Powder-coating shops hang parts on a conveyor and spray them through an opening in the booth wall. Spraying by hand tires people and gives uneven coats. They need a powder-coating reciprocator: a machine that stands outside the booth and strokes four automatic guns up and down, on two shifts, while parts pass.

One gloved operator sets stroke and speed at the machine. It is rolled to the booth by hand, on a level floor or on the V-track that some sites have, and locked there. Fine powder settles everywhere. The guns run at 100 kV, so metal near them must be earthed. Each gun brings a hose and a cable from a separate cabinet. The load must stay up when power fails. A full-speed overrun must not end steel on steel. The booth's emergency stop must act on the machine.

The maker is a sheet-metal and machine shop. Its press brake cannot close a deep, narrow channel, and there is money for one small mould at most.

| Item | Target or limit |
|---|---|
| Stroke | 2,000 mm |
| Speed | up to 800 mm/s |
| Payload at the gun mounts | 25 kg |
| Gun interface | rail 22 mm wide, M6 lock |
| Lowest spray axis | 800 mm above floor or lower |
| Nozzles beyond the base's front | at least 650 mm |
| Outer guns apart | settable to 900 mm |
| Reach setting, each gun | at least 150 mm |
| Overall height | 3,300 mm |
| Standing bay, gun arm excepted | 700 mm deep (fixed by the booth), 1,000 mm wide |
| Site track | 490 mm between V-rails |
| Mass | 220 kg |
| Supply and drive | 230 V single-phase, 750 W |
| Volume | 200 a year |
| Works cost | €4,000 |

**Design reasoning**

**A long arm on a short base**

The hard part is the overhang. The bay is 700 mm deep, yet the nozzles must stand 650 mm beyond it. I put the column near the middle of a 700 x 700 mm plinth and carry the guns on a crossbar ahead of it. With the gun rods fully out, the 25 kg, taken at the rods' ends, hang 716 mm ahead of the mast's centre: 245 N x 0.716 m = 175 N m. This moment sizes the guide, and it has to travel 2 m. Hung at the mounts' knobs, 76 mm farther out, the load adds 19 N m to this and to the 138 and 118 N m below.

For the guide I weigh two profiled rails with ball carriages against tyred rollers on one square tube. The rails need a machined bed more than 2 m long and put recirculating balls in powder dust. The €4,000 aim decides it: I take a 101.6 mm square tube with a 3.175 mm wall, straight as bought, and let eight polyurethane-tyred rollers grip its four faces. The tube's second moment is 1.95 million mm4, so 175 N m bends its 2,427 mm by about 1.3 mm. Stress is only 5 MPa; stiffness sets this tube, not strength.

**Lifting, and what balances what**

A ball screw loses early. With a 25 mm lead it would turn at 1,920 rpm for 800 mm/s, and a 32 mm screw over 2.3 m whips at roughly 1,000 rpm. I take 10A roller chain, which can end on a plain pin.

The bare carriage weighs about 22 kg by estimate. Without a counterweight the drive would hold (25 + 22) x 9.81 = 461 N all day. Full balance would need 47 kg, but the tube leaves only 2,427 - 2,000 = 427 mm for a weight inside it. Thirty kilograms more would be over twelve extra slabs of 42 mm, some 525 mm, and the ceiling leaves 320 mm. So I hang 17 kg inside the mast, which balances most of the bare carriage. The drive then holds (25 + 22 - 17) x 9.81 = 294 N. Starting 64 kg at 2 m/s2 adds 128 N, so it needs 422 N plus friction and the rotor's share.

The rear chain run goes down the mast's centre and the front run in front of the carriage's roller cage, so the sprocket's pitch diameter is the distance between them. The cage reaches 96 mm from the mast's centre. Twenty teeth would put the chain at 101.5 mm, and its plates, 7.5 mm deep to that side, would foul. Thirty teeth put it at 152 mm.

A 0.75 kW four-pole motor gives 5.1 N m at 1,400 rpm. Through a 15:1 worm reducer at 80% that is 5.1 x 15 x 0.8 / 0.0759 = 806 N at 741 mm/s. At 54 Hz it reaches 800 mm/s with about 745 N. A servo would be quicker to reverse, but this motor and a plain inverter serve the cost aim and run from a single-phase supply. A 15:1 worm can run backward under load, so the motor has an 8 N m spring brake: 8 x 15 / 0.0759 = 1,580 N against 294 N. Lowering and reversing feed a braking resistor on the plinth.

The sprocket moves the chain 476 mm a turn. The stroke is 4.2 turns, so a five-turn potentiometer on the drive shaft gives the position, without homing after a power cut.

**Carriage and ends of travel**

The chain lifts 152 mm ahead of the mast's centre, so the payload loads the rollers with 245 N x 0.564 m = 138 N m. With front and rear rollers 226 mm apart, that is 0.61 kN on each loaded roller, carried by two 6201 bearings. The cage is welded from angle and plate, and a weldment is never exact. Each roller therefore turns on an eccentric axle that sets its tyres on the mast, and the cage needs no machined guide faces.

Overtravel switches trip 12 mm past each end and block only their own direction, so the carriage can be driven back. At each end two cellular polyurethane buffers are met at 21 mm and give 40 mm. They take 60 J each; I estimate the loaded overrun at 70 J.

The mast is welded all round to a 12.7 mm table on two folded legs. The reducer hangs below on packers, 97 mm beside the chain. Its nearest screw head stands 4.7 mm from the tube, room for the weld.

**Guns that are set by hand**

The crossbar is 34.9 mm aluminium tube with a 3.2 mm wall, clamped in a milled saddle. The load, 480 mm ahead, twists it with 118 N m. I don't trust friction with that, so a 10 mm dowel goes through the bar into the saddle and its cap: 118 N m / 31.75 mm = 3.7 kN at each wall, or 47 MPa shear in the dowel. The bar's wall bears 117 MPa, or 136 MPa with the load at the knobs, against a yield of 170 MPa. Each gun has a block sawn from 50.8 mm bar with two crossed bores, one for the bar and one for its rod. Two M6 screws pinch each bore; on the bar they hold a quarter of the twist, 29 N m, by friction. A 22.2 mm groove in the rod's holder keeps the gun's aim.

Hoses and cables run over two hoops behind the column and through two hanging cable chains. At the bottom of the stroke the moving end hangs 1,047 mm below the fixed one, and a half turn of 82 mm radius adds 258 mm: 1,305 mm. Thirty links of 45 mm give 1,350 mm. The inner rods stand in line with these, so a stop pin limits how far they slide back.

**Keeping powder out and earth connected**

The column is closed by a 1.2 mm steel cover and a front channel. Between them are two slots about 20 mm wide, through which the carriage's 9.5 mm arms pass. Flocked rubber lips close the slots, and wedges ground on the arms part them. The brake can't close so deep a cover, so its front returns are separate angles, spot welded inside.

An earth wire runs through the left cable chain to the saddle. Saddle, bar, clamps and rods stay bare metal, and a spring pin bonds each gun holder.

The console sits on the housing's slope with its keypad below 1,070 mm. One closed membrane seals keys, lamps and displays. The booth's emergency stop opens a loop that drops the contactor, and the brake closes. The case has no gland for the booth's cable in the model yet and must get one. Ten like arrow keys make 2,000 a year and get the one mould; the other three caps are printed. Most other pieces that we make are laser-cut, folded, sawn, turned or milled, which needs no mould at 200 a year.

V-grooved wheels stand 490 mm apart for the track and 600 mm apart lengthwise, as far as the skirt allows. Two toggle clamps press rubber feet on the floor.

**Order of building**

Wheels, clamps and ballast go on the plinth, and the column is built up by itself from its weldment. The counterweight goes down into the mast with both lengths of chain linked to it, the gearmotor up under the table, and the carriage over the top. The side rollers follow, because they wouldn't pass the head's cheeks. Then come head plate and head shaft, and the chains are linked to the carriage. The finished column is bolted to the plinth, and housing and covers, console, hoops and last the gun arm follow. For service, the gearmotor comes out through the front opening, and a side plate gives access to the brake's hand release. With the head plate off, the counterweight lifts out.

**Check against the brief**

Stroke: met, 2,000 mm. Speed: met by calculation if friction, still to be measured, stays under 204 N: 745 N available at 800 mm/s against 422 N and 119 N for the rotor (0.0019 kg m2). Payload: the same sum shows that the drive lifts it, but the grip of the hand-set gun clamps is to be tested. Gun interface: met, 22.2 mm groove and M6 knob. Lowest spray axis: met, 712 mm. Nozzles: met, 768 mm beyond the base. Outer guns: met, up to 1,039 mm apart. Reach setting: met, 180 mm on the inner guns and 454 mm on the outer. Height: met, 2,980 mm. Bay: met, 700 mm deep with the console shut, and 896 mm wide while the clamp levers swing. Track: met, wheels 490 mm apart; the rails' height, which decides whether the clamps' feet reach the floor, is to be asked. Mass: 188 + 24 = 212 kg by estimate with the ballast named below, to be weighed. Supply and drive: met, 0.75 kW motor on a 230 V single-phase inverter. Volume: met without tooling beyond the one mould. Holding without power: met by calculation. Overrun, emergency stop, earthing, dust sealing and the floor lock: to be tested. So are the 17 x 18 mm arrow keys and the 14 x 9 mm auto key with gloves, and two-shift wear of tyres, chain and seals. Open: whether the machine stands in the booth's dust-explosion zone, which the buyer must say; motor, switches and console would then need that rating. Cost: not costed; the plain tube guide, induction motor, chain and folded sheet serve it, but the parts list must be priced before release.

The weak spot is stability while rolling. With 25 kg at the top and no ballast I estimate that it would tip at 8 degrees, under the usual 10, or at a push of 255 N 1.5 m up. The bay allows no longer wheelbase, so it should be rolled with the carriage down. Someone will forget that, so two 190 mm lengths of the counterweight's 88.9 mm square bar, 23.5 kg together, are screwed up under the plinth's rear, beside the air vent. For 10 degrees it lacks 255 N x 1.5 m x (tan 10° / tan 8° - 1) = 97 N m, and 3 N m more for the ballast's own height. The bars' middle is 0.55 m behind the front wheels, which gives 23.5 x 9.81 x 0.55 = 127 N m; the mass limit leaves 220 - 188 = 32 kg. So it should tip at 10.5 degrees, or at a push of (255 x 1.5 + 127) / 1.5 = 340 N, to be shown by tilting it with the loaded carriage at the top. The load at the knobs takes 19 of the 27 N m to spare; if the tilt falls short, the ballast must grow, by at most the 8 kg left under the mass limit. I also expect the loaded column to rock at 2.2 to 2.7 Hz. The ramp to 800 mm/s takes 0.4 s at 2 m/s2. Where a short, fast stroke excites the column, the installer sets 0.8 s in the inverter and in the controller, which then starts each reversal 320 mm ahead instead of 160 mm. That halves the force that rocks the column; whether it is enough is to be tested. The price is some speed: strokes under 640 mm then no longer reach 800 mm/s.

design.py (build123d, millimetres) builds the pieces and their assembly, and ends with product, the parts list, where each made piece names the folder of its shop programs. Its other words: bodies: what moves as one, the first standing still; joins: how the copies of a body hold; joints: a tree, each at 0 in the pose drawn; stops: copies that meet at the end of a range; loops: pins that close a linkage; couples: gears, screws, belts and cables; rolls: how it runs on the floor; cables: drawn only; order: each copy with the way it comes from, and how far; show: about six seconds of the product at work; along: threaded on before the wire is fixed; bends: pressed aside as the other moves; carries: the load of its use; yearly: how many are made in a year; spec: the ratings, loads, sizes and flows of such a product; drives: what moves each axis; tools: tool points with their payload. Part 1 of 4:

FILE: design.py
"""Vertical powder-coating reciprocator, 2 m stroke, four guns. The guns point to +y, the console faces -y."""
import math
from functools import cache

from build123d import *


# Sheet and plate, and the inside radius that each is folded to
THIN, SHEET, STRIP, HEAVY, PLATE, SLAB = 1.21, 1.52, 3.04, 4.76, 6.35, 9.53
BEND_R = {THIN: 1.3, SHEET: 1.6, STRIP: 3.2, HEAVY: 5.6}
COLUMN_R = 4  # the long folds of the column's panels
SEAM = 0.5  # between two folded edges that meet at a corner
PITCH = {3: 0.5, 4: 0.7, 5: 0.8, 6: 1, 8: 1.25, 10: 1.5, 18: 1}
CLEAR = {3: 3.4, 4: 4.5, 5: 5.5, 6: 6.6, 8: 9, 10: 11}
CLINCH_HOLE, STANDOFF_HOLE, TAG_T = 6.4, 4.2, 0.8

# Plinth, wheels and locating clamps
PLINTH, PLINTH_TOP, PLINTH_LOW = 700, 120, 20
BEARER_UNDER_LEG, BEARER_PAD = (188, 242), (128, 60)
BEARER_LOW = PLINTH_TOP - STRIP - SLAB
BALLAST_L, BALLAST_X, BALLAST_Y, BALLAST_BOLT = 190, 75, (-295, -205), 82  # beside the rear vent, and across from the gearmotor
WHEEL_D, WHEEL_W, WHEEL_X, WHEEL_Y, WHEEL_BOLTS, WHEEL_PLATE = 80, 38, 245, 300, 100, 4  # as far apart as the skirt allows
VENTS_AT, VENT_SLOT, VENT_PITCH = ((-95, -295), (-95, 130)), (90, 10), 22  # the motor's cooling air, in and out
LOCK_X, LOCK_Y, LOCK_PIVOT, LOCK_SLOT, LOCK_SLOT_LOW = 328, 32, 136, 24, 40
LOCK_CRANK, LOCK_LINK, LOCK_CRANK_AT, LOCK_LEAN, LOCK_SWING, LOCK_HANDLE, LOCK_ROD = 16, 42, 38, 8, 145, 120, 12
LOCK_BOLTS_Y, LOCK_BOLTS_Z, LOCK_TIP = 28, (58, 96), 45
PAD_D, PAD_H, PAD_LIFT, PAD_SPINDLE = 25, 12, 29, 32  # the clamps' rubber feet

# Column
HEIGHT, COVER_TOP = 2980, 2850
COLUMN_W, BACK, COVER_FRONT, FRONT = 240, -70, 135, 205
COVER_LEG = 193  # the last 12 mm of each flank belong to a welded slot angle
CHANNEL_W, CHANNEL_LOW = 155, 375
SLOT_X, SEAL_GRIP, SEAL_PINCH, SEAL_T, SEAL_LIP, SEAL_REACH = 98, 7.5, 0.35, 1.5, 1.2, 12
COVER_SLOT = 9.5  # the cover's two top screws stand in slots
CAP_FOOT_Y, CAP_FOOT_X, CAP_BOLT_X, CAP_BOLT_Y = (-10, COVER_FRONT + SEAL_REACH), 118, 93, (2, 105)  # the feet roof the slots and their seals

# Motor housing
HOUSING_W, REAR, DECK_Z, APEX_Z = 490, -PLINTH / 2, 380, 605
HOOD_SLOPE = math.degrees(math.atan2(APEX_Z - DECK_Z, BACK - REAR))
HOOD_LEAN = math.degrees(math.atan2((HOUSING_W - COLUMN_W) / 2, APEX_Z - DECK_Z))
HOUSING_FOOT, HOUSING_LEDGE, HOUSING_GAP = 26, 32, 104  # flanges, and half the opening in front, by which the gearmotor comes out
SERVICE_AT, SERVICE, SERVICE_BOLTS, SERVICE_WINDOW = (-208, 273), (196, 170), (171, 144), (150, 124)
FRONT_TAB_Z, FRONT_TAB_BOLTS = 406, (57, 395)
DECK_TAB, DECK_BOLTS = 36, (18, 20, 25)  # the screws' distances from the side, the front and the back
RESISTOR_AT, RESISTOR, RESISTOR_BOLTS = (115, -200), (60, 215, 30), 197

# Mast, pedestal and head
MAST, MAST_WALL, MAST_R, MAST_Y, MAST_TOP = 101.6, 3.175, 6.35, 34, 2787
TABLE_Z, TABLE_T, TABLE_W, TABLE_Y = 360, 12.7, 376, (-66, 168)
TABLE_LOW = TABLE_Z - TABLE_T
LEG_X, LEG_Y, LEG_L, LEG_FOOT, LEG_BOLT_X, LEG_WINDOW = 183, 75, 250, 217, 205, (190, 160)
CHEEK_LOW, CHEEK_W, HEAD_HALF, HEAD_BOLTS = 2763, 104, 73.5, (-42, -12)
BUFFER_D, BUFFER_H, BUFFER_AT, BUFFER_STUD = 40, 60, 75, 23  # under and over two opposite corners of the cage
LIMIT_X, LIMIT_GAP, LIMIT_STAND, LIMIT_TRIP, LUG, LUG_SLOT = 34, 3, 15.5, 12, (36, 62), (48, 18.5)
FLAG_W, CAGE_FLAG, WEIGHT_FLAG = 32, 50, 72  # each stays before its switch until the buffers are fully squeezed
FRAME_EARTH = (150, -45)

# Drive: ANSI 50 (10A) chain on two 30-tooth sprockets, IEC 80 B14 brake motor, size 050 worm reducer
LINK_PITCH, LINK_ROLLER, LINK_INNER, LINK_PLATE, LINK_H, LINK_PIN, LINK_PIN_L = 15.875, 10.16, 9.4, 2.03, 15.09, 5.08, 20.7
TEETH, RUN_LINKS, TOOTH_W, HUB_D, HUB_L = 30, 164, 8.7, 57, 30
PITCH_R = LINK_PITCH / 2 / math.sin(math.pi / TEETH)
RATIO, REDUCER_X, REDUCER_CENTRES, REDUCER_UP, REDUCER_DOWN, REDUCER_FLANGE = 15, -97, 50, 60, 84, 92
REDUCER_W, REDUCER_HUB, REDUCER_FEET, REDUCER_FOOT, PACKER = 85, 92, (70, 80), 7, 22.23
MOTOR_D, MOTOR_L, MOTOR_FLANGE, MOTOR_SPIGOT, MOTOR_BOLTS, MOTOR_SHAFT, MOTOR_BOX = 156, 237, 120, 80, 100, 19, 98
BRAKE_D, BRAKE_L = 103, 43
SHAFT_D, SHAFT_FIT, COLLAR_D, SPIGOT_D, SPIGOT_L, HEAD_SHAFT_L = 25, 24.98, 31.75, 6, 14, 140
KEY_W, KEY_H, KEY_DEPTH, KEY_SHORT, KEY_LONG = 8, 7, 4, 25, 50  # DIN 6885 A
PILLOW_X, PILLOW_H, PILLOW_BOLTS, PILLOW_FOOT, PILLOW_RING = 49, 36.5, 105, 15, (14.3, 19.8)  # UCP205
AXLE_Y = MAST_Y + PITCH_R
DRIVE_Z = TABLE_LOW - PACKER - REDUCER_UP
HEAD_Z = DRIVE_Z + RUN_LINKS * LINK_PITCH
HEAD_TOP = HEAD_Z - PILLOW_H
SHAFT_END_X = REDUCER_X - REDUCER_HUB / 2 - 5
SENSOR_X, COUPLING_X, COUPLING_L = -192, -152, 26
YOKE_W, YOKE_H, YOKE_T, YOKE_BOLT_X, TONGUE_W, YOKE_EYE, DRAW_L = 60, 15, 15.88, 21, 12.7, 5.2, 60
CAGE_YOKES, WEIGHT_YOKE, CHAIN_WAY = (109, 97), 73, 25  # the yokes' middles, in pitches above the drive shaft

# Gun carrier
STROKE, ROD_LOWEST, ROD_Z = 2000, 670, 1978
LIFT_RANGE = (ROD_LOWEST - ROD_Z, ROD_LOWEST + STROKE - ROD_Z)
BAR_D, BAR_WALL, BAR_L, BAR_Y = 34.925, 3.175, 1090, 270
ROD_D, ROD_WALL, ROD_RISE, ROD_REACH, ROD_TAIL = 31.75, 1.6, 44, 450, 55
BAR_Z = ROD_Z - ROD_RISE
GUN_X = (-488, -200, 200, 488)
BLOCK, BLOCK_END, BLOCK_STEP, SLIT, PINCH_Z, PINCH_SPAN = 50.8, 30, (8, 12), 2, 24, 26
BAR_BORE, ROD_BORE, BORE_LEAD = 35.2, 32, 1  # drawn tube is up to 0.13 over its size
SPRING_PIN, HOLDER_PIN, STOP_PIN = 5, (18, 30), (272, 40)  # each pin's distance from the rod's front end and its length
FACE_W, FACE_H, FACE_Y, FACE_WING, FACE_BOLT_Z = 230, 130, 233, 88, 54
SADDLE, SADDLE_EAR, SADDLE_BOLT, SADDLE_GAP, SADDLE_CAP_H, SADDLE_SCREWS = (64, 60), 12, 32, 1, 27, (40, 40)
DOWEL_L, DOWEL_HOLE, DOWEL_DEPTHS = 50, 10.2, (9, 7)  # in the saddle and in the cap
HOLDER_D, HOLDER_L, HOLDER_SPIGOT, HOLDER_FLAT, HOLDER_SEAT, HOLDER_KNOB = 36, 100, 35, 8, 49, 76
RAIL_WIDTH, HOLDER_GROOVE = 22, 22.2  # the gun's rail, and the groove that keeps its aim
CARRIER_Z, CARRIER_H = 1848, 40
# Gun body: (distance from the rod's end, half width, underside, top), heights from the rod's axis
GUN_ROWS = ((52, 21, 20, 80), (130, 22, 20, 80), (215, 21, 20, 79), (245, 20, 21, 69), (268, 19, 23, 61))
GUN_AXIS, NOZZLE_D, NOZZLE_L, GUN_CAP, GUN_RAIL = 42, 35, 88, 42, 165

# Carriage cage and rollers
CAGE_L, CAGE_W, CAGE_WINDOW, CAGE_GAP, ANGLE, ANGLE_AT = 300, 192, (128, 108), 14, 38.1, 55
CAGE_Z = (TABLE_Z + HEAD_TOP - SLAB) / 2 - sum(LIFT_RANGE) / 2
ROLLER_D, ROLLER_TIERS = 46, (113, 83)  # the axles of the front and rear rollers, and of the side rollers
ROLLER_AT = (MAST + ROLLER_D) / 2 - 0.2  # the tyres are pressed on the mast
HUB_LENGTH, HUB_SEAT, HUB_WAIST, HUB_BORE, HUB_RELIEF, TYRE_L, TYRE_AT = 96, 38, 40, 18.5, 27.5, 24, 20
BEARING_ID, BEARING_OD, BEARING_W, BEARING_AT, BEARING_SEAT = 12, 32, 10, 34, 31.98  # 6201 in an N7 bore
CIRCLIP_GROOVE, CIRCLIP_T, CIRCLIP_SLOT = 33.7, 1.2, 1.3  # DIN 472
SPACER_D, SPACER_BORE = 17.462, 12.2
AXLE_D, AXLE_FIT, AXLE_THROW, AXLE_END, AXLE_HOLES, AXLE_TOMMY = 15.875, 11.98, 1, 75, (16, 10.2), 5
ARM_X, ARM_ROOT, HORN_Y, HORN_H, HORN_BEVEL = 87.25, (58, 66), (96, 120), 20, 12
ANCHOR_Z, ANCHOR_SLOT = 50, 5

# Counterweight
SLAB_W, SLAB_H, SLABS = 88.9, 42, 6
GUIDE_W, GUIDE_H, GUIDE_ROLLER, GUIDE_ROLLER_W, GUIDE_ROLLER_Z, GUIDE_PLAY = 63.5, 36, 44, 7.8, 23, 1
GUIDE_ROLLER_AT = MAST / 2 - MAST_WALL - GUIDE_PLAY - GUIDE_ROLLER / 2
TIE_ROD_L = 360

# Hose hoops and cable chains
HOOP_X, HOOP_W, HOOP_Z, HOOP_R, HOOP_DEEP, HOOP_TAB = 185, 95, 1641, 108, 35, 45
HOOP_KNEE, HOOP_LOW, HOOP_BOLTS, HOOP_FOOT_H, HOOP_FOOT_L = 1088, 1043, 50, 36, 115
STRAP_L, STRAP_AT = 52, (125, 345)
TIE_Z, TIE_H, TIE_BOLTS, TIE_ROWS = 1616, 36, 120, 9
DRAG_LINKS, DRAG_PITCH, DRAG_W, DRAG_H, DRAG_WALL, DRAG_PIN, DRAG_BAR, DRAG_R = 30, 45, 88, 32, 4, 10, 19, 82
DRAG_EAR = 26  # from an end link's pin to its screws
DRAG_FIXED = (BACK + SHEET + DRAG_H / 2, TIE_Z - TIE_ROWS - DRAG_EAR)
DRAG_MOVING = (FACE_Y - DRAG_H / 2, CARRIER_Z + CARRIER_H / 2 - DRAG_EAR)
BOND_AT = (-45, 1680)  # the earth stud for the carriage, on the cover's left flank

# Console
CONSOLE_W, CONSOLE_TOP, CONSOLE_Y, CONSOLE_KNEE, CONSOLE_GAP, CONSOLE_SLOPE = 234, 1066, -238, 580, 3.5, 45
BACK_TOP = CONSOLE_TOP + (COLUMN_W - CONSOLE_W) / 2  # the back plate and its foam stand out all round the case
CONSOLE_BROW = CONSOLE_TOP - (BACK - CONSOLE_GAP - CONSOLE_Y) * math.tan(math.radians(CONSOLE_SLOPE))
HINGE_X, HINGE_L, HINGE_LEAF, HINGE_T, HINGE_KNUCKLE = 55, 75, 25, 1.5, 8.5
FOAM_W, FOAM_T = 10, 3  # squeezed by about a third
CONSOLE_SWING, STAY_X, STAY_FOOT, STAY_H, STAY_BOLTS, STAY_SLIDER = 80, -109, 32, 17, 20, (-112, 717)
POST_X, POST_Z, POST_AF, CONSOLE_STUD_Z = 97, 886, 11.112, 640
INVERTER_AT, INVERTER, RAIL_AT, RAIL_L = (55, 765), (72, 174, 136), (-55, 765), 110
EARTH_X, EARTH_Z, CASE_EARTH, GROMMET_AT, GROMMET_D, SOCKET_AT = (-65, -35), 650, (102, 34), 70, 50, (-172, 590)
ENTRIES = {"motor": (9, 0, 9), "brake": (3, -13, 6), "resistor": (-3, -1, 6), "sensor": (-5, 12, 5), "low limit": (-13, 4, 4), "high limit": (-12, -7, 4), "earth": (7, 13, 2.8)}  # x, y and diameter
LOOM_X, LOOM_H, LOOM_D = 55, 34, 18  # the wires that cross the hinge
BEZEL, BEZEL_WINDOW, BEZEL_H, BEZEL_R, BEZEL_BEVEL, BEZEL_BOLTS = (216, 186), (168, 153), SLAB, 8, 3, (194, 140)
FILM_T, MEMBRANE_T = 0.5, 0.25
BOARD, BOARD_T, BOARD_DEPTH = (180, 160), 1.6, 10
BOARD_HOLES = ((-83, 55), (83, 55), (-83, -72), (83, -72), (-1, 23), (36, -35), (-40, -30))
PANEL_ROWS, DISPLAY, DISPLAY_H = (37, 11.5, -14), (30, 14), 7.6
DISPLAYS = [(-63, y) for y in PANEL_ROWS[:2]] + [(21, y) for y in PANEL_ROWS] + [(22, -54)]
KEY, KEY_PITCH, KEY_POINT, KEY_PLAY, KEY_TOP = (17, 18), 21, 4, 0.5, BOARD_DEPTH - 0.05
KEY_PAIRS = [(-24.5, y - 2.5) for y in PANEL_ROWS[:2]] + [(59.5, y - 2.5) for y in PANEL_ROWS]
ARROW_KEYS = [(x + s * KEY_PITCH / 2, y, 0 if s > 0 else 180) for x, y in KEY_PAIRS for s in (-1, 1)]
START_KEY, STOP_KEY, ROUND_KEY, AUTO_KEY, AUTO_SIZE = (-9, -54), (53, -54), 20, (-57, -9), (14, 9)
KEYS = [k[:2] for k in ARROW_KEYS] + [START_KEY, AUTO_KEY, STOP_KEY]
LAMPS, LAMP_D = [(x, 67) for x in (-73, -53, -33, -13, 73)], 5
SWITCH_H, SWITCH_BUTTON, SWITCH_HEAD, SWITCH_TRAVEL = 7.3, (6.8, 4.3), 3.8, 0.25  # tactile switch 12 x 12 x 7.3, square head
HEADERS = {name: (18 * k - 68, -67, k + 2) for k, name in enumerate(("Supply", "Sensor", "Contactor", "Stop loop", "Limits", "Inverter"))}  # x, y and ways, no two alike

X, Y, Z = Vector(1, 0, 0), Vector(0, 1, 0), Vector(0, 0, 1)
SIDES = (1, -1)
LOW, HIGH = (Align.CENTER, Align.CENTER, Align.MIN), (Align.CENTER, Align.CENTER, Align.MAX)
FLIP = Rot(180, 0, 0)


def sin(angle):
    return math.sin(math.radians(angle))


def cos(angle):
    return math.cos(math.radians(angle))


def tan(angle):
    return math.tan(math.radians(angle))


def at(point, axis=Z, x=None):
    """A place whose z points along axis."""
    return Plane(origin=point, z_dir=axis, x_dir=x).location


def under(place, depth):
    """On the far side of what a screw passes through, facing away from it."""
    return place * Pos(0, 0, -depth) * FLIP


def corners(width, height):
    return [(sx * width / 2, sy * height / 2) for sx in SIDES for sy in SIDES]


def chain_pin(pitches):
    """The height of a pin in either straight run of the chain."""
    return DRIVE_Z + pitches * LINK_PITCH


def hanging(lift):
    """The slope of each link of a cable chain that hangs in a U between its hoop and the carriage."""
    span, rise = DRAG_MOVING[0] - DRAG_FIXED[0], DRAG_MOVING[1] - DRAG_FIXED[1] + lift
    lowest, splay = DRAG_LINKS / 2, 4
    for _ in range(400):
        ways = [(k + 0.5 - lowest) * DRAG_PITCH / (DRAG_R * math.pi / 2) for k in range(DRAG_LINKS)]
        slopes = [u / (1 + u ** 4) ** 0.25 * (90 - splay * (1 if u > 0 else 0.3)) for u in ways]
        lowest += (DRAG_PITCH * sum(map(sin, slopes)) - rise) / (2.2 * DRAG_PITCH)
        splay -= (DRAG_PITCH * sum(map(cos, slopes)) - span) / 30
    return slopes


def folds(lift):
    """How far each link of a cable chain is turned against the one before."""
    slopes = hanging(lift)
    return [b - a for a, b in zip([-90, *slopes], slopes)]


# ---------------------------------------------------------------- Where every copy stands
PLACES, WHERE = {}, {}


def place(piece, *places):
    """Sets copies of a piece and gives their names."""
    first = len(PLACES.setdefault(piece, [])) + 1
    PLACES[piece] += places
    names = [f"{piece}-{k}" for k in range(first, first + len(places))]
    WHERE.update(zip(names, places))
    return names


def clinch(screws, depth):
    return place("Clinch nut M5", *[under(WHERE[s], depth) for s in screws])


# Plinth
place("Plinth", Pos(0, 0, PLINTH_TOP))
BALLAST = place("Ballast bar", *[Pos(BALLAST_X, y, PLINTH_TOP - STRIP) for y in BALLAST_Y])
BALLAST_SCREWS = place("Cap screw M8x16", *[Pos(BALLAST_X + s * BALLAST_BOLT, y, PLINTH_TOP) for y in BALLAST_Y for s in SIDES])
BEARERS = place("Bearer", Pos(0, 0, BEARER_LOW), Pos(0, 0, BEARER_LOW + SLAB) * Rot(0, 180, 0))
WHEEL_PLACES = [Pos(x, y, WHEEL_D / 2) for x, y in corners(2 * WHEEL_X, 2 * WHEEL_Y)]
WHEELS, WHEEL_FORKS = place("Track wheel", *WHEEL_PLACES), place("Track wheel bracket", *WHEEL_PLACES)
WHEEL_SCREWS = place("Cap screw M8x12", *[p * at((k * WHEEL_BOLTS / 2, 0, BEARER_LOW - WHEEL_PLATE - WHEEL_D / 2), -Z) for p in WHEEL_PLACES for k in SIDES])
LOCK_PLACES = [Pos(s * LOCK_X, LOCK_Y, LOCK_PIVOT) * Rot(0, 0, 90 - 90 * s) for s in SIDES]
LOCK_TILT = math.degrees(math.asin(LOCK_CRANK * sin(LOCK_CRANK_AT) / LOCK_LINK))
LOCK_PIN = Pos(LOCK_CRANK * sin(LOCK_CRANK_AT), 0, LOCK_CRANK * cos(LOCK_CRANK_AT))
LOCK_EYE = LOCK_CRANK * cos(LOCK_CRANK_AT) - LOCK_LINK * cos(LOCK_TILT)
LOCK_BODIES, LOCK_LEVERS = place("Clamp body", *LOCK_PLACES), place("Clamp lever", *[p * Rot(0, LOCK_LEAN, 0) for p in LOCK_PLACES])
LOCK_GRIPS = place("Clamp grip", *PLACES["Clamp lever"])
LOCK_LINKS = place("Clamp link", *[p * LOCK_PIN * Rot(0, LOCK_TILT, 0) for p in LOCK_PLACES])
LOCK_RODS = place("Locating rod", *[p * Pos(0, 0, LOCK_EYE) for p in LOCK_PLACES])
PAD_PLACES = [Pos(s * LOCK_X, LOCK_Y, PAD_LIFT) for s in SIDES]
PADS, PAD_SPINDLES = place("Clamp foot", *PAD_PLACES), place("Clamp spindle", *PAD_PLACES)
PAD_NUTS = place("Thin nut M8", *[at((s * LOCK_X, LOCK_Y, LOCK_TIP), -Z) for s in SIDES])
LOCK_SCREWS = place("Button screw M5x8", *[at((s * PLINTH / 2, LOCK_Y + k * LOCK_BOLTS_Y, z), s * X) for s in SIDES for k in SIDES for z in LOCK_BOLTS_Z])

# Mast and pedestal
place("Mast", Pos(0, MAST_Y, TABLE_Z))
place("Mast table", Pos(0, 0, TABLE_LOW))
LEGS = place("Pedestal leg", *[Pos(s * LEG_X, LEG_Y, PLINTH_TOP) * Rot(0, 0, 90 - 90 * s) for s in SIDES])
LEG_SCREWS = place("Cap screw M8x16", *[Pos(s * LEG_BOLT_X, LEG_Y + k * (LEG_L / 2 - 20), PLINTH_TOP + HEAVY) for s in SIDES for k in (-1, 0, 1)])
place("Head plate", Pos(0, 0, HEAD_TOP - SLAB))
CHEEKS = place("Head cheek", *[at((x, MAST_Y, CHEEK_LOW), X, Y) for x in (MAST / 2, -MAST / 2 - SLAB)])
HEAD_SCREWS = place("Button screw M6x20", *[Pos(s * (MAST + SLAB) / 2, MAST_Y + y, HEAD_TOP) for s in SIDES for y in HEAD_BOLTS])
BUFFER_PLACES = [at((s * BUFFER_AT, MAST_Y + s * BUFFER_AT, z), way) for z, way in ((TABLE_Z, Z), (HEAD_TOP - SLAB, -Z)) for s in SIDES]
BUFFER_STUDS, BUFFERS = place("Buffer stud", *BUFFER_PLACES), place("Buffer rubber", *BUFFER_PLACES)
STACK = SLABS * SLAB_H / 2
WEIGHT = Pos(0, MAST_Y, chain_pin(WEIGHT_YOKE) - YOKE_H / 2 - GUIDE_H - STACK)
LUG_BACK = LIMIT_GAP + LIMIT_STAND + HEAVY
LUGS = place("Switch lug", at((LIMIT_X, MAST_Y + CAGE_W / 2 + LUG_BACK, TABLE_Z), -Y, X), at((0, MAST_Y - GUIDE_W / 2 - LUG_BACK, TABLE_LOW), Y, X))
FLAG_TIPS = (CAGE_Z + LIFT_RANGE[0] - CAGE_L / 2 - CAGE_FLAG, WEIGHT.position.Z - LIFT_RANGE[1] - STACK - GUIDE_H - WEIGHT_FLAG)  # at the stroke's low and high end
LIMIT_SEATS = [WHERE[lug] * Pos(0, abs(tip - LIMIT_TRIP - WHERE[lug].position.Z), HEAVY) for lug, tip in zip(LUGS, FLAG_TIPS)]
LIMITS = place("Overtravel switch", *[p * Pos(0, 0, LIMIT_STAND) for p in LIMIT_SEATS])
LIMIT_NUTS = place("Switch nut", *[nut for p in LIMIT_SEATS for nut in (p, under(p, HEAVY))])
EARTH_SCREW = place("Button screw M5x8", Pos(*FRAME_EARTH, TABLE_Z + TAG_T))

# Drive
REDUCER_HOME = Pos(REDUCER_X, AXLE_Y, DRIVE_Z)
MOTOR_HOME = at((REDUCER_X, AXLE_Y - REDUCER_FLANGE, DRIVE_Z - REDUCER_CENTRES), Y, Z)
REDUCER = place("Reducer case", REDUCER_HOME) + place("Reducer worm", MOTOR_HOME) + place("Reducer wheel", at((REDUCER_X, AXLE_Y, DRIVE_Z), X, Y))
MOTOR = [n for piece in ("Motor housing", "Motor brake", "Motor cowl", "Motor rotor") for n in place(piece, MOTOR_HOME)]
MOTOR_SCREWS = place("Hexagon bolt M6x18", *[MOTOR_HOME * Rot(0, 0, 45 + 90 * k) * Pos(MOTOR_BOLTS / 2, 0, 8) for k in range(4)])
PACKERS = place("Reducer packer", *[REDUCER_HOME * Pos(s * REDUCER_FEET[0] / 2, 0, REDUCER_UP) for s in SIDES])
REDUCER_SCREWS = place("Cap screw M8x55", *[Pos(REDUCER_X + x, AXLE_Y + y, TABLE_Z) for x, y in corners(*REDUCER_FEET)])
REDUCER_NUTS = place("Lock nut M8", *[under(WHERE[s], TABLE_T + PACKER + REDUCER_FOOT) for s in REDUCER_SCREWS])
DRIVE_AXLE, HEAD_AXLE = at((0, AXLE_Y, DRIVE_Z), X, Y), at((0, AXLE_Y, HEAD_Z), X, Y)
HUB_MIDDLE = (HUB_L - TOOTH_W) / 2
place("Drive shaft", DRIVE_AXLE)
place("Head shaft", HEAD_AXLE)
SPROCKETS = place("Sprocket", DRIVE_AXLE, HEAD_AXLE)
KEY_SEAT = Pos(SHAFT_D / 2 - KEY_DEPTH, 0, 0)
SPROCKET_KEYS = place("Key 8x7x25", *[axle * KEY_SEAT * Pos(0, 0, HUB_MIDDLE) for axle in (DRIVE_AXLE, HEAD_AXLE)])
place("Key 8x7x50", DRIVE_AXLE * KEY_SEAT * Pos(0, 0, REDUCER_X))
SPROCKET_SCREWS = place("Set screw M6x12", *[axle * at((SHAFT_D / 2 - KEY_DEPTH + KEY_H + 12, 0, HUB_L / 2), X) for axle in (DRIVE_AXLE, HEAD_AXLE)])
place("Shaft circlip", DRIVE_AXLE * Pos(0, 0, REDUCER_X - REDUCER_HUB / 2 - CIRCLIP_T - 0.05))
PILLOW_PLACES = [at((s * PILLOW_X, AXLE_Y, HEAD_Z), s * X, s * Y) for s in SIDES]
PILLOWS, PILLOW_RINGS = place("Pillow block", *PILLOW_PLACES), place("Pillow block ring", *PILLOW_PLACES)
PILLOW_GRUBS = place("Set screw M6x5", *[p * at((0, SHAFT_FIT / 2 + 5, 16), Y) for p in PILLOW_PLACES])
PILLOW_WASHERS = place("Washer M10", *[Pos(x, AXLE_Y + y, HEAD_TOP + PILLOW_FOOT) for x, y in corners(2 * PILLOW_X, PILLOW_BOLTS)])
PILLOW_SCREWS = place("Cap screw M10x30", *[p * Pos(0, 0, 2) for p in PLACES["Washer M10"]])
place("Roller chain", DRIVE_AXLE)
place("Sensor bracket", Pos(SENSOR_X, AXLE_Y, DRIVE_Z - REDUCER_DOWN))
SENSOR_SCREWS = place("Cap screw M8x20", *[at((REDUCER_X - REDUCER_FEET[0] / 2, AXLE_Y + s * REDUCER_FEET[1] / 2, DRIVE_Z - REDUCER_DOWN - STRIP), -Z) for s in SIDES])
SENSOR_NUTS = place("Lock nut M8", *[under(WHERE[s], STRIP + REDUCER_FOOT) for s in SENSOR_SCREWS])
SENSOR_HOME = DRIVE_AXLE * Pos(0, 0, SENSOR_X - STRIP)
SENSOR = place("Potentiometer", SENSOR_HOME) + place("Potentiometer shaft", SENSOR_HOME)
place("Potentiometer nut", DRIVE_AXLE * Pos(0, 0, SENSOR_X))
place("Sensor coupling", DRIVE_AXLE * Pos(0, 0, COUPLING_X - COUPLING_L))
COUPLING_GRUBS = place("Set screw M4x6", *[DRIVE_AXLE * at((SPIGOT_D / 2 + 6, 0, COUPLING_X - z), X) for z in (4, COUPLING_L - 4)])

# Carriage
CAGE = Pos(0, MAST_Y, CAGE_Z)
ANGLE_L = CAGE_L - 2 * PLATE
ANGLES = place("Corner angle", *[CAGE * Rot(0, 0, turn) * Rot(0, flip, 0) * Pos(ANGLE_AT, ANGLE_AT, 0) for turn in (0, 180) for flip in (0, 180)])
END_PLATES = place("Cage plate", CAGE * Pos(0, 0, -CAGE_L / 2), CAGE * Pos(0, 0, ANGLE_L / 2))
ARMS = place("Carriage arm", *[CAGE * at((s * ARM_X - SLAB / 2, 0, 0), X, Y) for s in SIDES])
ANCHORS = place("Chain anchor", *[CAGE * Pos(0, 0, s * ANCHOR_Z - SLAB / 2) for s in SIDES])
place("Cage flag", CAGE * at((LIMIT_X, CAGE_W / 2, -CAGE_L / 2), -Y, X))
# An axle's x points at the cage's middle height, its z at its thick end; the front and rear ones come first
AXLES = place("Roller axle", *[CAGE * at((0, k * ROLLER_AT, s * ROLLER_TIERS[0]), k * s * X, -s * Z) for k in SIDES for s in SIDES],
              *[CAGE * at((k * ROLLER_AT, 0, s * ROLLER_TIERS[1]), k * s * Y, -s * Z) for k in SIDES for s in SIDES])
ROLLER_PLACES = [p * Pos(AXLE_THROW, 0, 0) for p in PLACES["Roller axle"]]
ROLLER_ENDS = [p * end for p in ROLLER_PLACES for end in (Pos(0, 0, 0), FLIP)]
HUBS, LONG_SPACERS = place("Roller hub", *ROLLER_PLACES), place("Long spacer", *[p * Pos(0, 0, -BEARING_AT) for p in ROLLER_PLACES])
TYRES = place("Roller tyre", *[p * Pos(0, 0, TYRE_AT) for p in ROLLER_ENDS])
OUTER_RINGS = place("Roller bearing outer ring", *[p * Pos(0, 0, BEARING_AT) for p in ROLLER_ENDS])
INNER_RINGS = place("Roller bearing inner ring", *PLACES["Roller bearing outer ring"])
CIRCLIPS = place("Bore circlip", *[p * Pos(0, 0, BEARING_AT + BEARING_W + 0.05) for p in ROLLER_ENDS])
SHORT_SPACERS = place("Short spacer", *[p * Pos(0, 0, -ANGLE_AT) for p in ROLLER_PLACES])
AXLE_NUTS = place("Lock nut M10", *[under(p, ANGLE_AT + HEAVY) for p in PLACES["Roller axle"]])

# Yokes, each held evenly on both sides of the chain: two by the draw bolts that set its tension on the carriage, one by the counterweight's tie rods
DRAW_Y = 2 * PITCH_R
YOKES = place("Chain yoke", *[at((0, MAST_Y + y + YOKE_T / 2, chain_pin(k)), -Y, X) for y, k in zip((DRAW_Y, DRAW_Y, 0), (*CAGE_YOKES, WEIGHT_YOKE))])
DRAW_BOLTS = place("Hexagon bolt M8x60", *[CAGE * at((k * YOKE_BOLT_X, DRAW_Y, s * (ANCHOR_Z - SLAB / 2)), -s * Z, Y) for s in SIDES for k in SIDES])
JAM_NUTS = place("Thin nut M8", *[under(WHERE[bolt], SLAB) for bolt in DRAW_BOLTS])

# Counterweight
WEIGHTS = place("Weight slab", *[WEIGHT * Pos(0, 0, k * SLAB_H - STACK) for k in range(SLABS)])
GUIDES = place("Weight guide", *[WEIGHT * Rot(0, flip, 0) * Pos(0, 0, STACK) for flip in (0, 180)])
GUIDE_PINS = place("Shoulder screw", *[p * Rot(0, 0, 90 * k) * at((GUIDE_W / 2, GUIDE_ROLLER_AT, GUIDE_ROLLER_Z), X, Y) for p in PLACES["Weight guide"] for k in range(4)])
GUIDE_ROLLERS = place("Weight roller", *[p * Pos(0, 0, 0.1) for p in PLACES["Shoulder screw"]])
place("Weight flag", WHERE[GUIDES[1]] * Pos(0, 0, GUIDE_H))
TIE_RODS = place("Tie rod", *[WEIGHT * Pos(s * YOKE_BOLT_X, 0, (TIE_ROD_L + YOKE_H - STRIP) / 2) for s in SIDES])
TIE_NUTS = place("Lock nut M8", *[p * Pos(s * YOKE_BOLT_X, 0, GUIDE_H + grip) * Rot(0, 0, 90) for p, grip in zip(PLACES["Weight guide"], (YOKE_H, STRIP)) for s in SIDES])

# Housing
HOUSING = Pos(0, 0, PLINTH_TOP)
HOOD = at((0, BACK, APEX_Z), (0, -sin(HOOD_SLOPE), cos(HOOD_SLOPE)), X)  # on the hood's top edge, y up its slope
place("Hood", HOUSING)
WALLS = place("Housing wall right", HOUSING) + place("Housing wall left", HOUSING)
GUSSETS = place("Hood gusset", at((0, BACK, DECK_Z), -Y, X), at((0, BACK - SHEET, DECK_Z), Y, -X))
DECKS = place("Deck", Pos(0, 0, DECK_Z), Pos(0, 0, DECK_Z + SHEET) * Rot(0, 180, 0))
SERVICE_PLATES = place("Service plate", *[at((s * HOUSING_W / 2, *SERVICE_AT), s * X, Y) for s in SIDES])
place("Front plate", at((0, FRONT + SHEET, PLINTH_TOP), -Y, X))
HOUSING_SCREWS = place("Button screw M5x12", *[Pos(s * (HOUSING_W / 2 - 15), y, PLINTH_TOP + SHEET) for s in SIDES for y in (SERVICE_AT[0], 160)])
DECK_PLACES = [(HOUSING_W / 2 - DECK_BOLTS[0], BACK + DECK_BOLTS[2]), (HOUSING_W / 2 - DECK_BOLTS[0], FRONT - DECK_BOLTS[1]), (HOUSING_GAP + DECK_TAB / 2, FRONT - DECK_BOLTS[1])]
DECK_SCREWS = place("Button screw M5x8", *[Pos(s * x, y, DECK_Z + SHEET) for s in SIDES for x, y in DECK_PLACES])
SERVICE_SCREWS = place("Button screw M5x8", *[p * Pos(y, z, SHEET) for p in PLACES["Service plate"] for y, z in corners(*SERVICE_BOLTS)])
FRONT_SCREWS = place("Button screw M5x8", *[at((s * (HOUSING_GAP + COLUMN_W / 2) / 2, FRONT + SHEET, z), Y) for s in SIDES for z in (195, 315)])
TAB_SCREWS = place("Button screw M5x8", *[at((s * FRONT_TAB_BOLTS[0], FRONT + SHEET, FRONT_TAB_BOLTS[1]), Y) for s in SIDES])
WALL_NUTS = clinch(DECK_SCREWS + SERVICE_SCREWS + FRONT_SCREWS, 2 * SHEET)
place("Braking resistor", Pos(*RESISTOR_AT, PLINTH_TOP))
RESISTOR_SCREWS = place("Button screw M5x10", *[WHERE["Braking resistor-1"] * Pos(0, s * RESISTOR_BOLTS / 2, 3) for s in SIDES])
PLINTH_NUTS = clinch(RESISTOR_SCREWS, 3 + STRIP)

# Column covers
SLOT_LOW, SLOT_TOP = DECK_Z + 2, COVER_TOP - 4
place("Column cover", Pos(0, BACK, TABLE_Z))
SLOT_ANGLES = place("Slot angle", *[Pos(s * (COLUMN_W / 2 - THIN), COVER_FRONT, (TABLE_Z + SLOT_TOP) / 2) * Rot(0, 90 - 90 * s, 0) for s in SIDES])
place("Front channel", Pos(0, FRONT, CHANNEL_LOW))
SEALS = [n for kind in ("Slot", "Channel") for side in ("right", "left") for n in place(f"{kind} seal {side}", Pos(0, COVER_FRONT - THIN, 0))]
place("Top cap", Pos(0, (BACK + FRONT) / 2, HEIGHT))
COVER_SCREWS = place("Button screw M5x12", *[at((s * 62, BACK, HEAD_TOP - SLAB / 2), -Y) for s in SIDES])
CHANNEL_SCREWS = place("Button screw M5x12", *[at((s * 50, FRONT, HEAD_TOP - SLAB / 2), Y) for s in SIDES])
CAP_SCREWS = place("Button screw M5x8", *[Pos(s * CAP_BOLT_X, y, COVER_TOP + THIN) for s in SIDES for y in CAP_BOLT_Y])
CHANNEL_NUTS = clinch(TAB_SCREWS, SHEET + THIN)

# Hoops and cable chains. A hoop's x runs toward the guns, its y up, from the centre of its bend
HOOP_PLACES = [at((s * HOOP_X, BACK - HOOP_R, HOOP_Z), X, Y) for s in SIDES]
HOOP_SLANT = 2 * math.degrees(math.atan2(HOOP_R, HOOP_Z - HOOP_KNEE))
STRAP_PLACES = [at((-HOOP_R - HOOP_DEEP + 3, 0, 0), X, Y), *[Rot(0, 0, HOOP_SLANT) * at((-HOOP_R - HOOP_DEEP, -s, 0), X, Y) for s in STRAP_AT]]
HOOP_FLOORS = place("Hoop floor", *HOOP_PLACES)
HOOP_CHEEKS = place("Hoop cheek", *[p * Pos(0, 0, z) for p in HOOP_PLACES for z in (HOOP_W / 2 - SHEET, -HOOP_W / 2)])
HOOP_STRAPS = place("Hoop strap", *[p * strap for p in HOOP_PLACES for strap in STRAP_PLACES])
FOOT_Z = HOOP_LOW + HOOP_FOOT_H / 2
HOOP_FEET = place("Hoop foot", *[Pos(s * COLUMN_W / 2, BACK, FOOT_Z) * Rot(0, 90 - 90 * s, 0) for s in SIDES])
place("Hoop tie", at((0, BACK, TIE_Z), -Y, X))
HOOP_BOLT_X = [s * HOOP_X + k * HOOP_BOLTS / 2 for s in SIDES for k in SIDES]
TIE_SCREWS = place("Button screw M5x10", *[at((s * TIE_BOLTS / 2, BACK - PLATE, TIE_Z), -Y) for s in SIDES])
FOOT_SCREWS = place("Button screw M5x8", *[at((s * (COLUMN_W / 2 + HEAVY), BACK + y, FOOT_Z), s * X) for s in SIDES for y in (40, 88)])
HOOP_TOP_SCREWS = place("Button screw M5x8", *[at((x, BACK + SHEET, TIE_Z + TIE_ROWS), Y) for x in HOOP_BOLT_X])
HOOP_LOW_SCREWS = place("Button screw M5x8", *[at((x, BACK - SHEET, FOOT_Z), -Y) for x in HOOP_BOLT_X])
COVER_NUTS = clinch(TIE_SCREWS, PLATE + THIN) + clinch(FOOT_SCREWS, HEAVY + THIN) + clinch(CAP_SCREWS, 2 * THIN)
DRAG_PINS = [DRAG_FIXED]
for slope in hanging(0):
    DRAG_PINS.append((DRAG_PINS[-1][0] + DRAG_PITCH * cos(slope), DRAG_PINS[-1][1] + DRAG_PITCH * sin(slope)))
DRAG = [place("Cable chain link", *[Pos(s * HOOP_X, *pin) * Rot(slope, 0, 0) for pin, slope in zip(DRAG_PINS, hanging(0))]) for s in SIDES]
DRAG_STARTS = place("Cable chain fixed end", *[Pos(s * HOOP_X, *DRAG_FIXED) * Rot(-90, 0, 0) for s in SIDES])
DRAG_ENDS = place("Cable chain moving end", *[Pos(s * HOOP_X, *DRAG_MOVING) * Rot(90, 0, 0) for s in SIDES])
DRAG_START_SCREWS = place("Button screw M5x12", *[at((x, BACK + SHEET + DRAG_WALL, TIE_Z - TIE_ROWS), Y) for x in HOOP_BOLT_X])
DRAG_END_SCREWS = place("Button screw M5x10", *[at((x, FACE_Y - DRAG_WALL, DRAG_MOVING[1] + DRAG_EAR), -Y) for x in HOOP_BOLT_X])

# Gun carrier
place("Face plate", Pos(0, FACE_Y, BAR_Z))
place("Chain carrier", at((0, FACE_Y, CARRIER_Z + CARRIER_H / 2), Y, X))
FACE_SCREWS = place("Button screw M6x16", *[at((s * ARM_X, FACE_Y, BAR_Z + FACE_BOLT_Z), Y) for s in SIDES])
FACE_SCREWS += place("Button screw M6x20", *[at((s * ARM_X, FACE_Y + HEAVY, BAR_Z - FACE_BOLT_Z), Y) for s in SIDES])
SADDLE_H = BAR_Y - FACE_Y - SADDLE_GAP
place("Bar saddle", at((0, FACE_Y, BAR_Z), Y, X))
place("Bar cap", at((0, BAR_Y + SADDLE_GAP + SADDLE_CAP_H, BAR_Z), -Y, X))
SADDLE_SEATS = [at((x, FACE_Y - HEAVY, BAR_Z + z), -Y, X) for x, z in corners(*SADDLE_SCREWS)]
SADDLE_BACK_SCREWS = place("Button screw M6x16", *SADDLE_SEATS[:-1], SADDLE_SEATS[-1] * Pos(0, 0, TAG_T))
place("Saddle tag", SADDLE_SEATS[-1])
BAR_SCREWS = place("Cap screw M8x45", *[WHERE["Bar cap-1"] * Pos(0, s * SADDLE_BOLT, 0) * FLIP for s in SIDES])
place("Crossbar", at((-BAR_L / 2, BAR_Y, BAR_Z), X))
place("Dowel 10x50", at((0, BAR_Y - BAR_D / 2 - DOWEL_DEPTHS[0], BAR_Z), Y))
BAR_PLUGS = place("Crossbar plug", *[at((s * BAR_L / 2, BAR_Y, BAR_Z), s * X) for s in SIDES])
BLOCKS = place("Cross clamp", *[Pos(x, BAR_Y, BAR_Z) for x in GUN_X])
PINCH_PLACES = [at((s * PINCH_SPAN / 2, BLOCK_STEP[0] - BLOCK / 2, -PINCH_Z), -Y) for s in SIDES] + [at((BLOCK / 2 - BLOCK_STEP[0], s * PINCH_SPAN / 2, ROD_RISE + PINCH_Z), X) for s in SIDES]
PINCH_SCREWS = [place("Cap screw M6x35", *[block * p for p in PINCH_PLACES]) for block in PLACES["Cross clamp"]]
ROD_ENDS = [Pos(x, BAR_Y + ROD_REACH, ROD_Z) for x in GUN_X]
ROD_PLACES = [p * at((0, -ROD_REACH - ROD_TAIL, 0), Y, Z) for p in ROD_ENDS]
RODS = place("Gun rod", ROD_PLACES[0]) + place("Inner gun rod", *ROD_PLACES[1:3]) + place("Gun rod", ROD_PLACES[3])
ROD_PLUGS = place("Gun rod plug", *[p * FLIP for p in ROD_PLACES])
HOLDER_PINS = place("Holder pin", *[p * at((ROD_D / 2 - 0.2, -HOLDER_PIN[0], 0), X, Z) for p in ROD_ENDS])
STOP_PINS = place("Stop pin", *[p * at((STOP_PIN[1] / 2, -STOP_PIN[0], 0), X, Z) for p in ROD_ENDS[1:3]])
HOLDERS = place("Gun holder", *[p * at((0, 0, 0), Y, Z) for p in ROD_ENDS])
KNOBS = place("Gun knob", *[p * at((0, HOLDER_KNOB, -HOLDER_D / 2), -Z) for p in ROD_ENDS])
GUNS = list(zip(*[place(piece, *ROD_ENDS) for piece in ("Gun body", "Gun nozzle", "Gun mount", "Gun tip")]))

# Console
PANEL = at((0, (CONSOLE_Y + BACK - CONSOLE_GAP) / 2, (CONSOLE_BROW + CONSOLE_TOP) / 2), (0, -sin(CONSOLE_SLOPE), cos(CONSOLE_SLOPE)), X)
ON_BOARD = PANEL * Pos(0, 0, -BOARD_DEPTH)
CHIN = (HOOD.inverse() * Pos(0, CONSOLE_Y, CONSOLE_KNEE)).position  # the case's lower corner, from the hood's top edge
place("Console back", Pos(0, BACK, APEX_Z))
place("Console case", Pos(0, CONSOLE_Y, CONSOLE_KNEE))
CONSOLE_SEALS = place("Upper console seal", at((0, BACK - SHEET, BACK_TOP), -Y, X)) + place("Lower console seal", HOOD * Pos(0, CHIN.Y + 0.2, SHEET) * Rot(0, 0, 180))
HINGE = HOOD * Pos(0, CHIN.Y - HINGE_KNUCKLE / 2, SHEET + HINGE_KNUCKLE / 2)
HINGE_PLACES = [HINGE * Pos(s * HINGE_X, 0, 0) for s in SIDES]
HINGE_FEET, HINGE_LEAVES = place("Hinge fixed leaf", *HINGE_PLACES), place("Hinge moving leaf", *HINGE_PLACES)
HINGE_BOLTS = [(s * 25, 7 - HINGE_LEAF) for s in SIDES]
HINGE_SCREWS = place("Button screw M5x8", *[p * Pos(x, y, HINGE_T - HINGE_KNUCKLE / 2) for p in HINGE_PLACES for x, y in HINGE_BOLTS])
HOOD_NUTS = clinch(HINGE_SCREWS, HINGE_T + 2 * SHEET)
LOOM = HOOD * Pos(0, CHIN.Y + SHEET + LOOM_H, SHEET + LOOM_H)
LOOM_TIES = place("Cable tie", LOOM * at((LOOM_X, -LOOM_H, 0), Y, -X - Z), LOOM * at((-LOOM_X, 0, -LOOM_H), Z, Y - X))
STAY_HOME = HOOD * Pos(STAY_X, -STAY_FOOT, SHEET)
STAY_PIVOT, STAY_PIN = (STAY_HOME * Pos(0, 0, STAY_H)).position, Vector(STAY_X, *STAY_SLIDER)
STAY = place("Stay foot", STAY_HOME) + place("Stay arm", at(STAY_PIVOT, X, STAY_PIN - STAY_PIVOT)) + place("Stay slider", at(STAY_PIN, X))
STAY_SCREW = place("Button screw M5x12", at((-CONSOLE_W / 2, *STAY_SLIDER), -X))
COVER_STUDS = place("Clinch stud M5x12", *[at((s * POST_X, BACK + THIN, z), -Y) for z in (POST_Z, CONSOLE_STUD_Z) for s in SIDES])
POSTS = place("Console post", *[WHERE[s] * Pos(0, 0, THIN + SHEET) for s in COVER_STUDS[:2]])
COVER_STUDS += place("Clinch stud M5x12", at((THIN - COLUMN_W / 2, *BOND_AT), -X, -Y))
COVER_SEATS = [at((POST_X, BACK - SHEET, CONSOLE_STUD_Z), -Y, -Z), WHERE[COVER_STUDS[-1]] * Pos(0, 0, THIN)]  # earth comes to the cover, and leaves it for the carriage
BACK_NUTS = place("Nut M5", COVER_SEATS[0] * Pos(0, 0, TAG_T), WHERE[COVER_STUDS[3]] * Pos(0, 0, THIN + SHEET))
BOND_NUT = place("Nut M5", COVER_SEATS[1] * Pos(0, 0, TAG_T))
CASE_SCREWS = place("Button screw M5x12", *[at((s * POST_X, CONSOLE_Y, POST_Z), -Y) for s in SIDES])
place("Cable entry", HOOD * Pos(0, -GROMMET_AT, SHEET))
INVERTER_HOME, RAIL_HOME = (at((x, BACK - SHEET, z), -Y, X) for x, z in (INVERTER_AT, RAIL_AT))
place("Inverter", INVERTER_HOME)
place("DIN rail", RAIL_HOME)
MODULES = [n for k, piece in enumerate(("Fuse holder", "Contactor", "Power supply", "Neutral terminal")) for n in place(piece, RAIL_HOME * Pos(28 - 18.5 * k, 0, 0))]
GEAR_BOLTS = [(INVERTER_HOME * Pos(0, s * (INVERTER[1] / 2 + 8), 0), 3) for s in SIDES] + [(RAIL_HOME * Pos(s * (RAIL_L / 2 - 9), 0, 0), 1) for s in SIDES]
EARTH_SEATS = [at((x, BACK - SHEET, EARTH_Z), -Y, X) for x in EARTH_X] + [HOOD * at((CASE_EARTH[0], CHIN.Y + SHEET, CASE_EARTH[1]), Y, X)]
GEAR_BOLTS += [(STAY_HOME * Pos(13, s * STAY_BOLTS / 2, 0), 2) for s in SIDES] + [(p, TAG_T) for p in EARTH_SEATS]
GEAR_STUDS = place("Clinch stud M5x12", *[p * Pos(0, 0, -SHEET) for p, _ in GEAR_BOLTS])
GEAR_NUTS = place("Nut M5", *[p * Pos(0, 0, grip) for p, grip in GEAR_BOLTS])
TAGS = place("Earth tag", *EARTH_SEATS, Pos(*FRAME_EARTH, TABLE_Z), *COVER_SEATS)
SOCKET_HOME = at((CONSOLE_W / 2 - SHEET, *SOCKET_AT), X, Y)
SOCKET = place("Mains socket", SOCKET_HOME) + place("Mains socket insert", SOCKET_HOME)
place("Mains socket nut", SOCKET_HOME * Pos(0, 0, SHEET))
place("Keypad membrane", PANEL)
place("Keypad film", PANEL * Pos(0, 0, MEMBRANE_T))
place("Keypad bezel", PANEL)
BEZEL_SCREWS = place("Pan screw M3x6", *[under(PANEL * Pos(x, y, 0), SHEET) for x, y in corners(*BEZEL_BOLTS)])
STANDOFFS = place("Standoff M3x10", *[PANEL * Pos(x, y, 0) * FLIP for x, y in BOARD_HOLES])
place("Controller board", ON_BOARD * Pos(0, 0, -BOARD_T))
BOARD_SCREWS = place("Pan screw M3x6", *[under(ON_BOARD * Pos(x, y, 0), BOARD_T) for x, y in BOARD_HOLES])
READOUTS, LEDS = place("Display", *[ON_BOARD * Pos(*p) for p in DISPLAYS]), place("Lamp", *[ON_BOARD * Pos(*p) for p in LAMPS])
SWITCHES = place("Key switch", *[ON_BOARD * Pos(*p) for p in KEYS[:-1]]) + place("Stop switch", ON_BOARD * Pos(*STOP_KEY))
STEMS = place("Key switch stem", *PLACES["Key switch"]) + place("Stop switch stem", *PLACES["Stop switch"])
KEY_CAPS = place("Arrow key", *[ON_BOARD * Pos(x, y) * Rot(0, 0, turn) for x, y, turn in ARROW_KEYS])
KEY_CAPS += place("Start key", ON_BOARD * Pos(*START_KEY)) + place("Auto key", ON_BOARD * Pos(*AUTO_KEY)) + place("Stop key", ON_BOARD * Pos(*STOP_KEY))
PLUGS = [n for name, (x, y, _) in HEADERS.items() for n in place(f"{name} connector", under(ON_BOARD * Pos(x, y), BOARD_T))]


# ---------------------------------------------------------------- Features that many pieces share
def rect(x0, x1, y0, y1, mode=Mode.ADD):
    with Locations(((x0 + x1) / 2, (y0 + y1) / 2)):
        Rectangle(abs(x1 - x0), abs(y1 - y0), mode=mode)


def block(x0, x1, y0, y1, z0, z1, mode=Mode.ADD):
    with Locations(((x0 + x1) / 2, (y0 + y1) / 2, (z0 + z1) / 2)):
        Box(abs(x1 - x0), abs(y1 - y0), abs(z1 - z0), mode=mode)


def pin(start, axis, d, length, mode=Mode.ADD):
    with Locations(at(start, axis)):
        Cylinder(d / 2, length, align=LOW, mode=mode)


def outline(*points, mode=Mode.ADD):
    """A polygon, whichever way round its corners are given."""
    turn = sum(a[0] * b[1] - b[0] * a[1] for a, b in zip(points, points[1:] + points[:1]))
    Polygon(*(points if turn > 0 else points[::-1]), align=None, mode=mode)


def both_halves(*points, mode=Mode.ADD):
    """An outline that is symmetric about its y axis, from its right half."""
    outline(*points, *[(-x, y) for x, y in points[::-1]], mode=mode)


def turned(*points, mode=Mode.ADD):
    """A body of revolution about z, from (radius, z) corners."""
    with BuildSketch(Plane.XZ, mode=Mode.PRIVATE) as section:
        outline(*points)
    revolve(section.sketch, Axis.Z, mode=mode)


def setback(t, angle=90, inside=None):
    """From the sharp outside corner of a fold to where its radius begins."""
    return ((inside or BEND_R[t]) + t) * tan(angle / 2)

def fold(plane, a, b, t, leg=0, angle=90, wings=0, inside=None):
    """Folds the sheet that lies on plane along its edge a-b toward the plane's +z, adds a straight leg on the left of a-b, and gives the plane of that leg."""
    a, b = plane.from_local_coords(a), plane.from_local_coords(b)
    width, edge = (b - a).length, Plane(origin=(a + b) / 2, x_dir=b - a, z_dir=plane.z_dir)
    radius = (inside or BEND_R[t]) + t
    revolve(edge * Pos(0, 0, t / 2) * Rot(90, 0, 0) * Face.make_rect(width, t), Axis(edge.origin + edge.z_dir * radius, edge.x_dir), angle)
    beyond = Plane(edge.location * Pos(0, 0, radius) * Rot(angle, 0, 0) * Pos(0, 0, -radius))
    if leg:
        extrude(beyond * Pos(0, leg / 2) * Face.make_rect(width + 2 * wings, leg), t, dir=beyond.z_dir)
    return beyond


def flat(plane, *points):
    """Corners of the piece as seen on a plane."""
    return [tuple(plane.to_local_coords(Vector(p)))[:2] for p in points]


def holes(copy, fasteners, d, depth=12, above=2):
    """A hole under each fastener, to that depth below its seat."""
    with Locations(*[WHERE[copy].inverse() * WHERE[name] * Pos(0, 0, -depth) for name in fasteners]):
        Cylinder(d / 2, depth + above, align=LOW, mode=Mode.SUBTRACT)


def blind_threads(copy, screws, d, depth):
    """A thread to that depth below each screw's seat, and the tap drill's run-out beyond it."""
    holes(copy, screws, d, depth)
    holes(copy, screws, round(d - PITCH[d], 1), depth + 2 * PITCH[d])


def tube(d, bore, length, bevel=0.0):
    with BuildPart() as part:
        with BuildSketch():
            Circle(d / 2)
            Circle(bore / 2, mode=Mode.SUBTRACT)
        extrude(amount=length)
        if bevel:
            chamfer(part.edges().filter_by(GeomType.CIRCLE), bevel)
    return part.part


# ---------------------------------------------------------------- Plinth
@cache
def make_plinth():
    """A folded tray; its corners are welded shut and ground."""
    top, half = Plane(origin=(0, 0, 0), x_dir=X, z_dir=-Z), PLINTH / 2 - setback(STRIP)
    skirt = PLINTH_TOP - PLINTH_LOW - setback(STRIP)
    with BuildPart() as plinth:
        with BuildSketch(top):
            Rectangle(2 * half, 2 * half)
        extrude(amount=STRIP)
        for s in SIDES:
            fold(top, (-s * half, s * half), (s * half, s * half), STRIP, skirt, wings=setback(STRIP) - 1)
            fold(top, (s * half, s * half), (s * half, -s * half), STRIP, skirt, wings=BEND_R[STRIP] - SEAM)
        for s in SIDES:  # the locating clamps' levers swing through these slots
            with BuildSketch(Plane.YZ.offset(s * (LOCK_X - 16))):
                with Locations((LOCK_Y, LOCK_SLOT_LOW - PLINTH_TOP + 60)):
                    SlotOverall(120, LOCK_SLOT, rotation=90)
            extrude(amount=s * PLINTH / 2, mode=Mode.SUBTRACT)
        with BuildSketch(Plane.XY.offset(-STRIP)):
            with Locations(*VENTS_AT):
                with GridLocations(1, VENT_PITCH, 1, 4):
                    SlotOverall(*VENT_SLOT)
        extrude(amount=STRIP, mode=Mode.SUBTRACT)
        holes("Plinth-1", LOCK_SCREWS, CLEAR[5])
        holes("Plinth-1", HOUSING_SCREWS, CLEAR[6])
        holes("Plinth-1", LEG_SCREWS, CLEAR[10])
        holes("Plinth-1", BALLAST_SCREWS, CLEAR[8])
        holes("Plinth-1", PLINTH_NUTS, CLINCH_HOLE, 4)
    return plinth.part


@cache
def make_bearer():
    """Welded under the plinth; takes the pedestal to two wheels"""
    with BuildPart() as bearer:
        with BuildSketch() as plan:
            rect(*BEARER_UNDER_LEG, -WHEEL_Y, WHEEL_Y)
            with Locations((WHEEL_X, WHEEL_Y), (WHEEL_X, -WHEEL_Y)):
                Rectangle(*BEARER_PAD)
            fillet(plan.vertices(), 3)
        extrude(amount=SLAB)
        holes(BEARERS[0], WHEEL_SCREWS + LEG_SCREWS, 8, 20)
        holes(BEARERS[0], HOUSING_SCREWS, 5, 20)
    return bearer.part


@cache
def make_ballast_bar():
    """11.8 kg, sawn from the counterweight's bar. Two keep the machine from tipping forward; the pocket clears a nut of the braking resistor over the rear one."""
    with BuildPart() as bar:
        Box(BALLAST_L, SLAB_W, SLAB_W, align=HIGH)
        blind_threads(BALLAST[0], BALLAST_SCREWS[:2], 8, STRIP + 16)
        holes(BALLAST[0], RESISTOR_SCREWS[1:], 12, 16)
    return bar.part


# ---------------------------------------------------------------- Mast, pedestal and head
@cache
def make_mast():
    with BuildPart() as mast:
        with BuildSketch():
            RectangleRounded(MAST, MAST, MAST_R)
            RectangleRounded(MAST - 2 * MAST_WALL, MAST - 2 * MAST_WALL, MAST_R - MAST_WALL, mode=Mode.SUBTRACT)
        extrude(amount=MAST_TOP - TABLE_Z)
    return mast.part


@cache
def make_mast_table():
    """The mast is welded on it with a full fillet all round; the reducer hangs under it, and the chain's front run passes its front edge."""
    with BuildPart() as table:
        with BuildSketch() as plan:
            rect(-TABLE_W / 2, TABLE_W / 2, *TABLE_Y)
            fillet(plan.vertices(), 5)
            with Locations((0, MAST_Y)):
                RectangleRounded(MAST - 2 * MAST_WALL, MAST - 2 * MAST_WALL, 5, mode=Mode.SUBTRACT)
            with Locations((130, AXLE_Y)):
                RectangleRounded(60, 80, 15, mode=Mode.SUBTRACT)  # to oil the chain
            with Locations((LIMIT_X, MAST_Y + (CAGE_W - HEAVY) / 2)):
                RectangleRounded(FLAG_W + 10, HEAVY + 10, 3, mode=Mode.SUBTRACT)  # the cage's flag dips through
        extrude(amount=TABLE_T)
        holes("Mast table-1", REDUCER_SCREWS, CLEAR[8], 20)
        holes("Mast table-1", BUFFER_STUDS[:2], 8, 20)
        holes("Mast table-1", EARTH_SCREW, 5, 20)
    return table.part


@cache
def make_switch_lug():
    """Its slot sets where an overtravel switch trips."""
    with BuildPart() as lug:
        with BuildSketch() as face:
            rect(-LUG[0] / 2, LUG[0] / 2, 0, LUG[1])
            fillet(face.vertices().group_by(Axis.Y)[-1], 8)
            with Locations((0, LUG[1] / 2)):
                SlotOverall(*LUG_SLOT, rotation=90, mode=Mode.SUBTRACT)
        extrude(amount=HEAVY)
    return lug.part


@cache
def make_pedestal_leg():
    web, rise = Plane(origin=(-HEAVY, 0, 0), x_dir=Y, z_dir=X), TABLE_LOW - PLINTH_TOP
    with BuildPart() as leg:
        with BuildSketch(web):
            rect(-LEG_L / 2, LEG_L / 2, setback(HEAVY), rise)
            with Locations((0, rise / 2)):
                RectangleRounded(*LEG_WINDOW, 12, mode=Mode.SUBTRACT)
        extrude(amount=HEAVY)
        fold(web, (LEG_L / 2, setback(HEAVY)), (-LEG_L / 2, setback(HEAVY)), HEAVY, LEG_FOOT - LEG_X - BEND_R[HEAVY])
        holes(LEGS[0], LEG_SCREWS, CLEAR[8])
    return leg.part
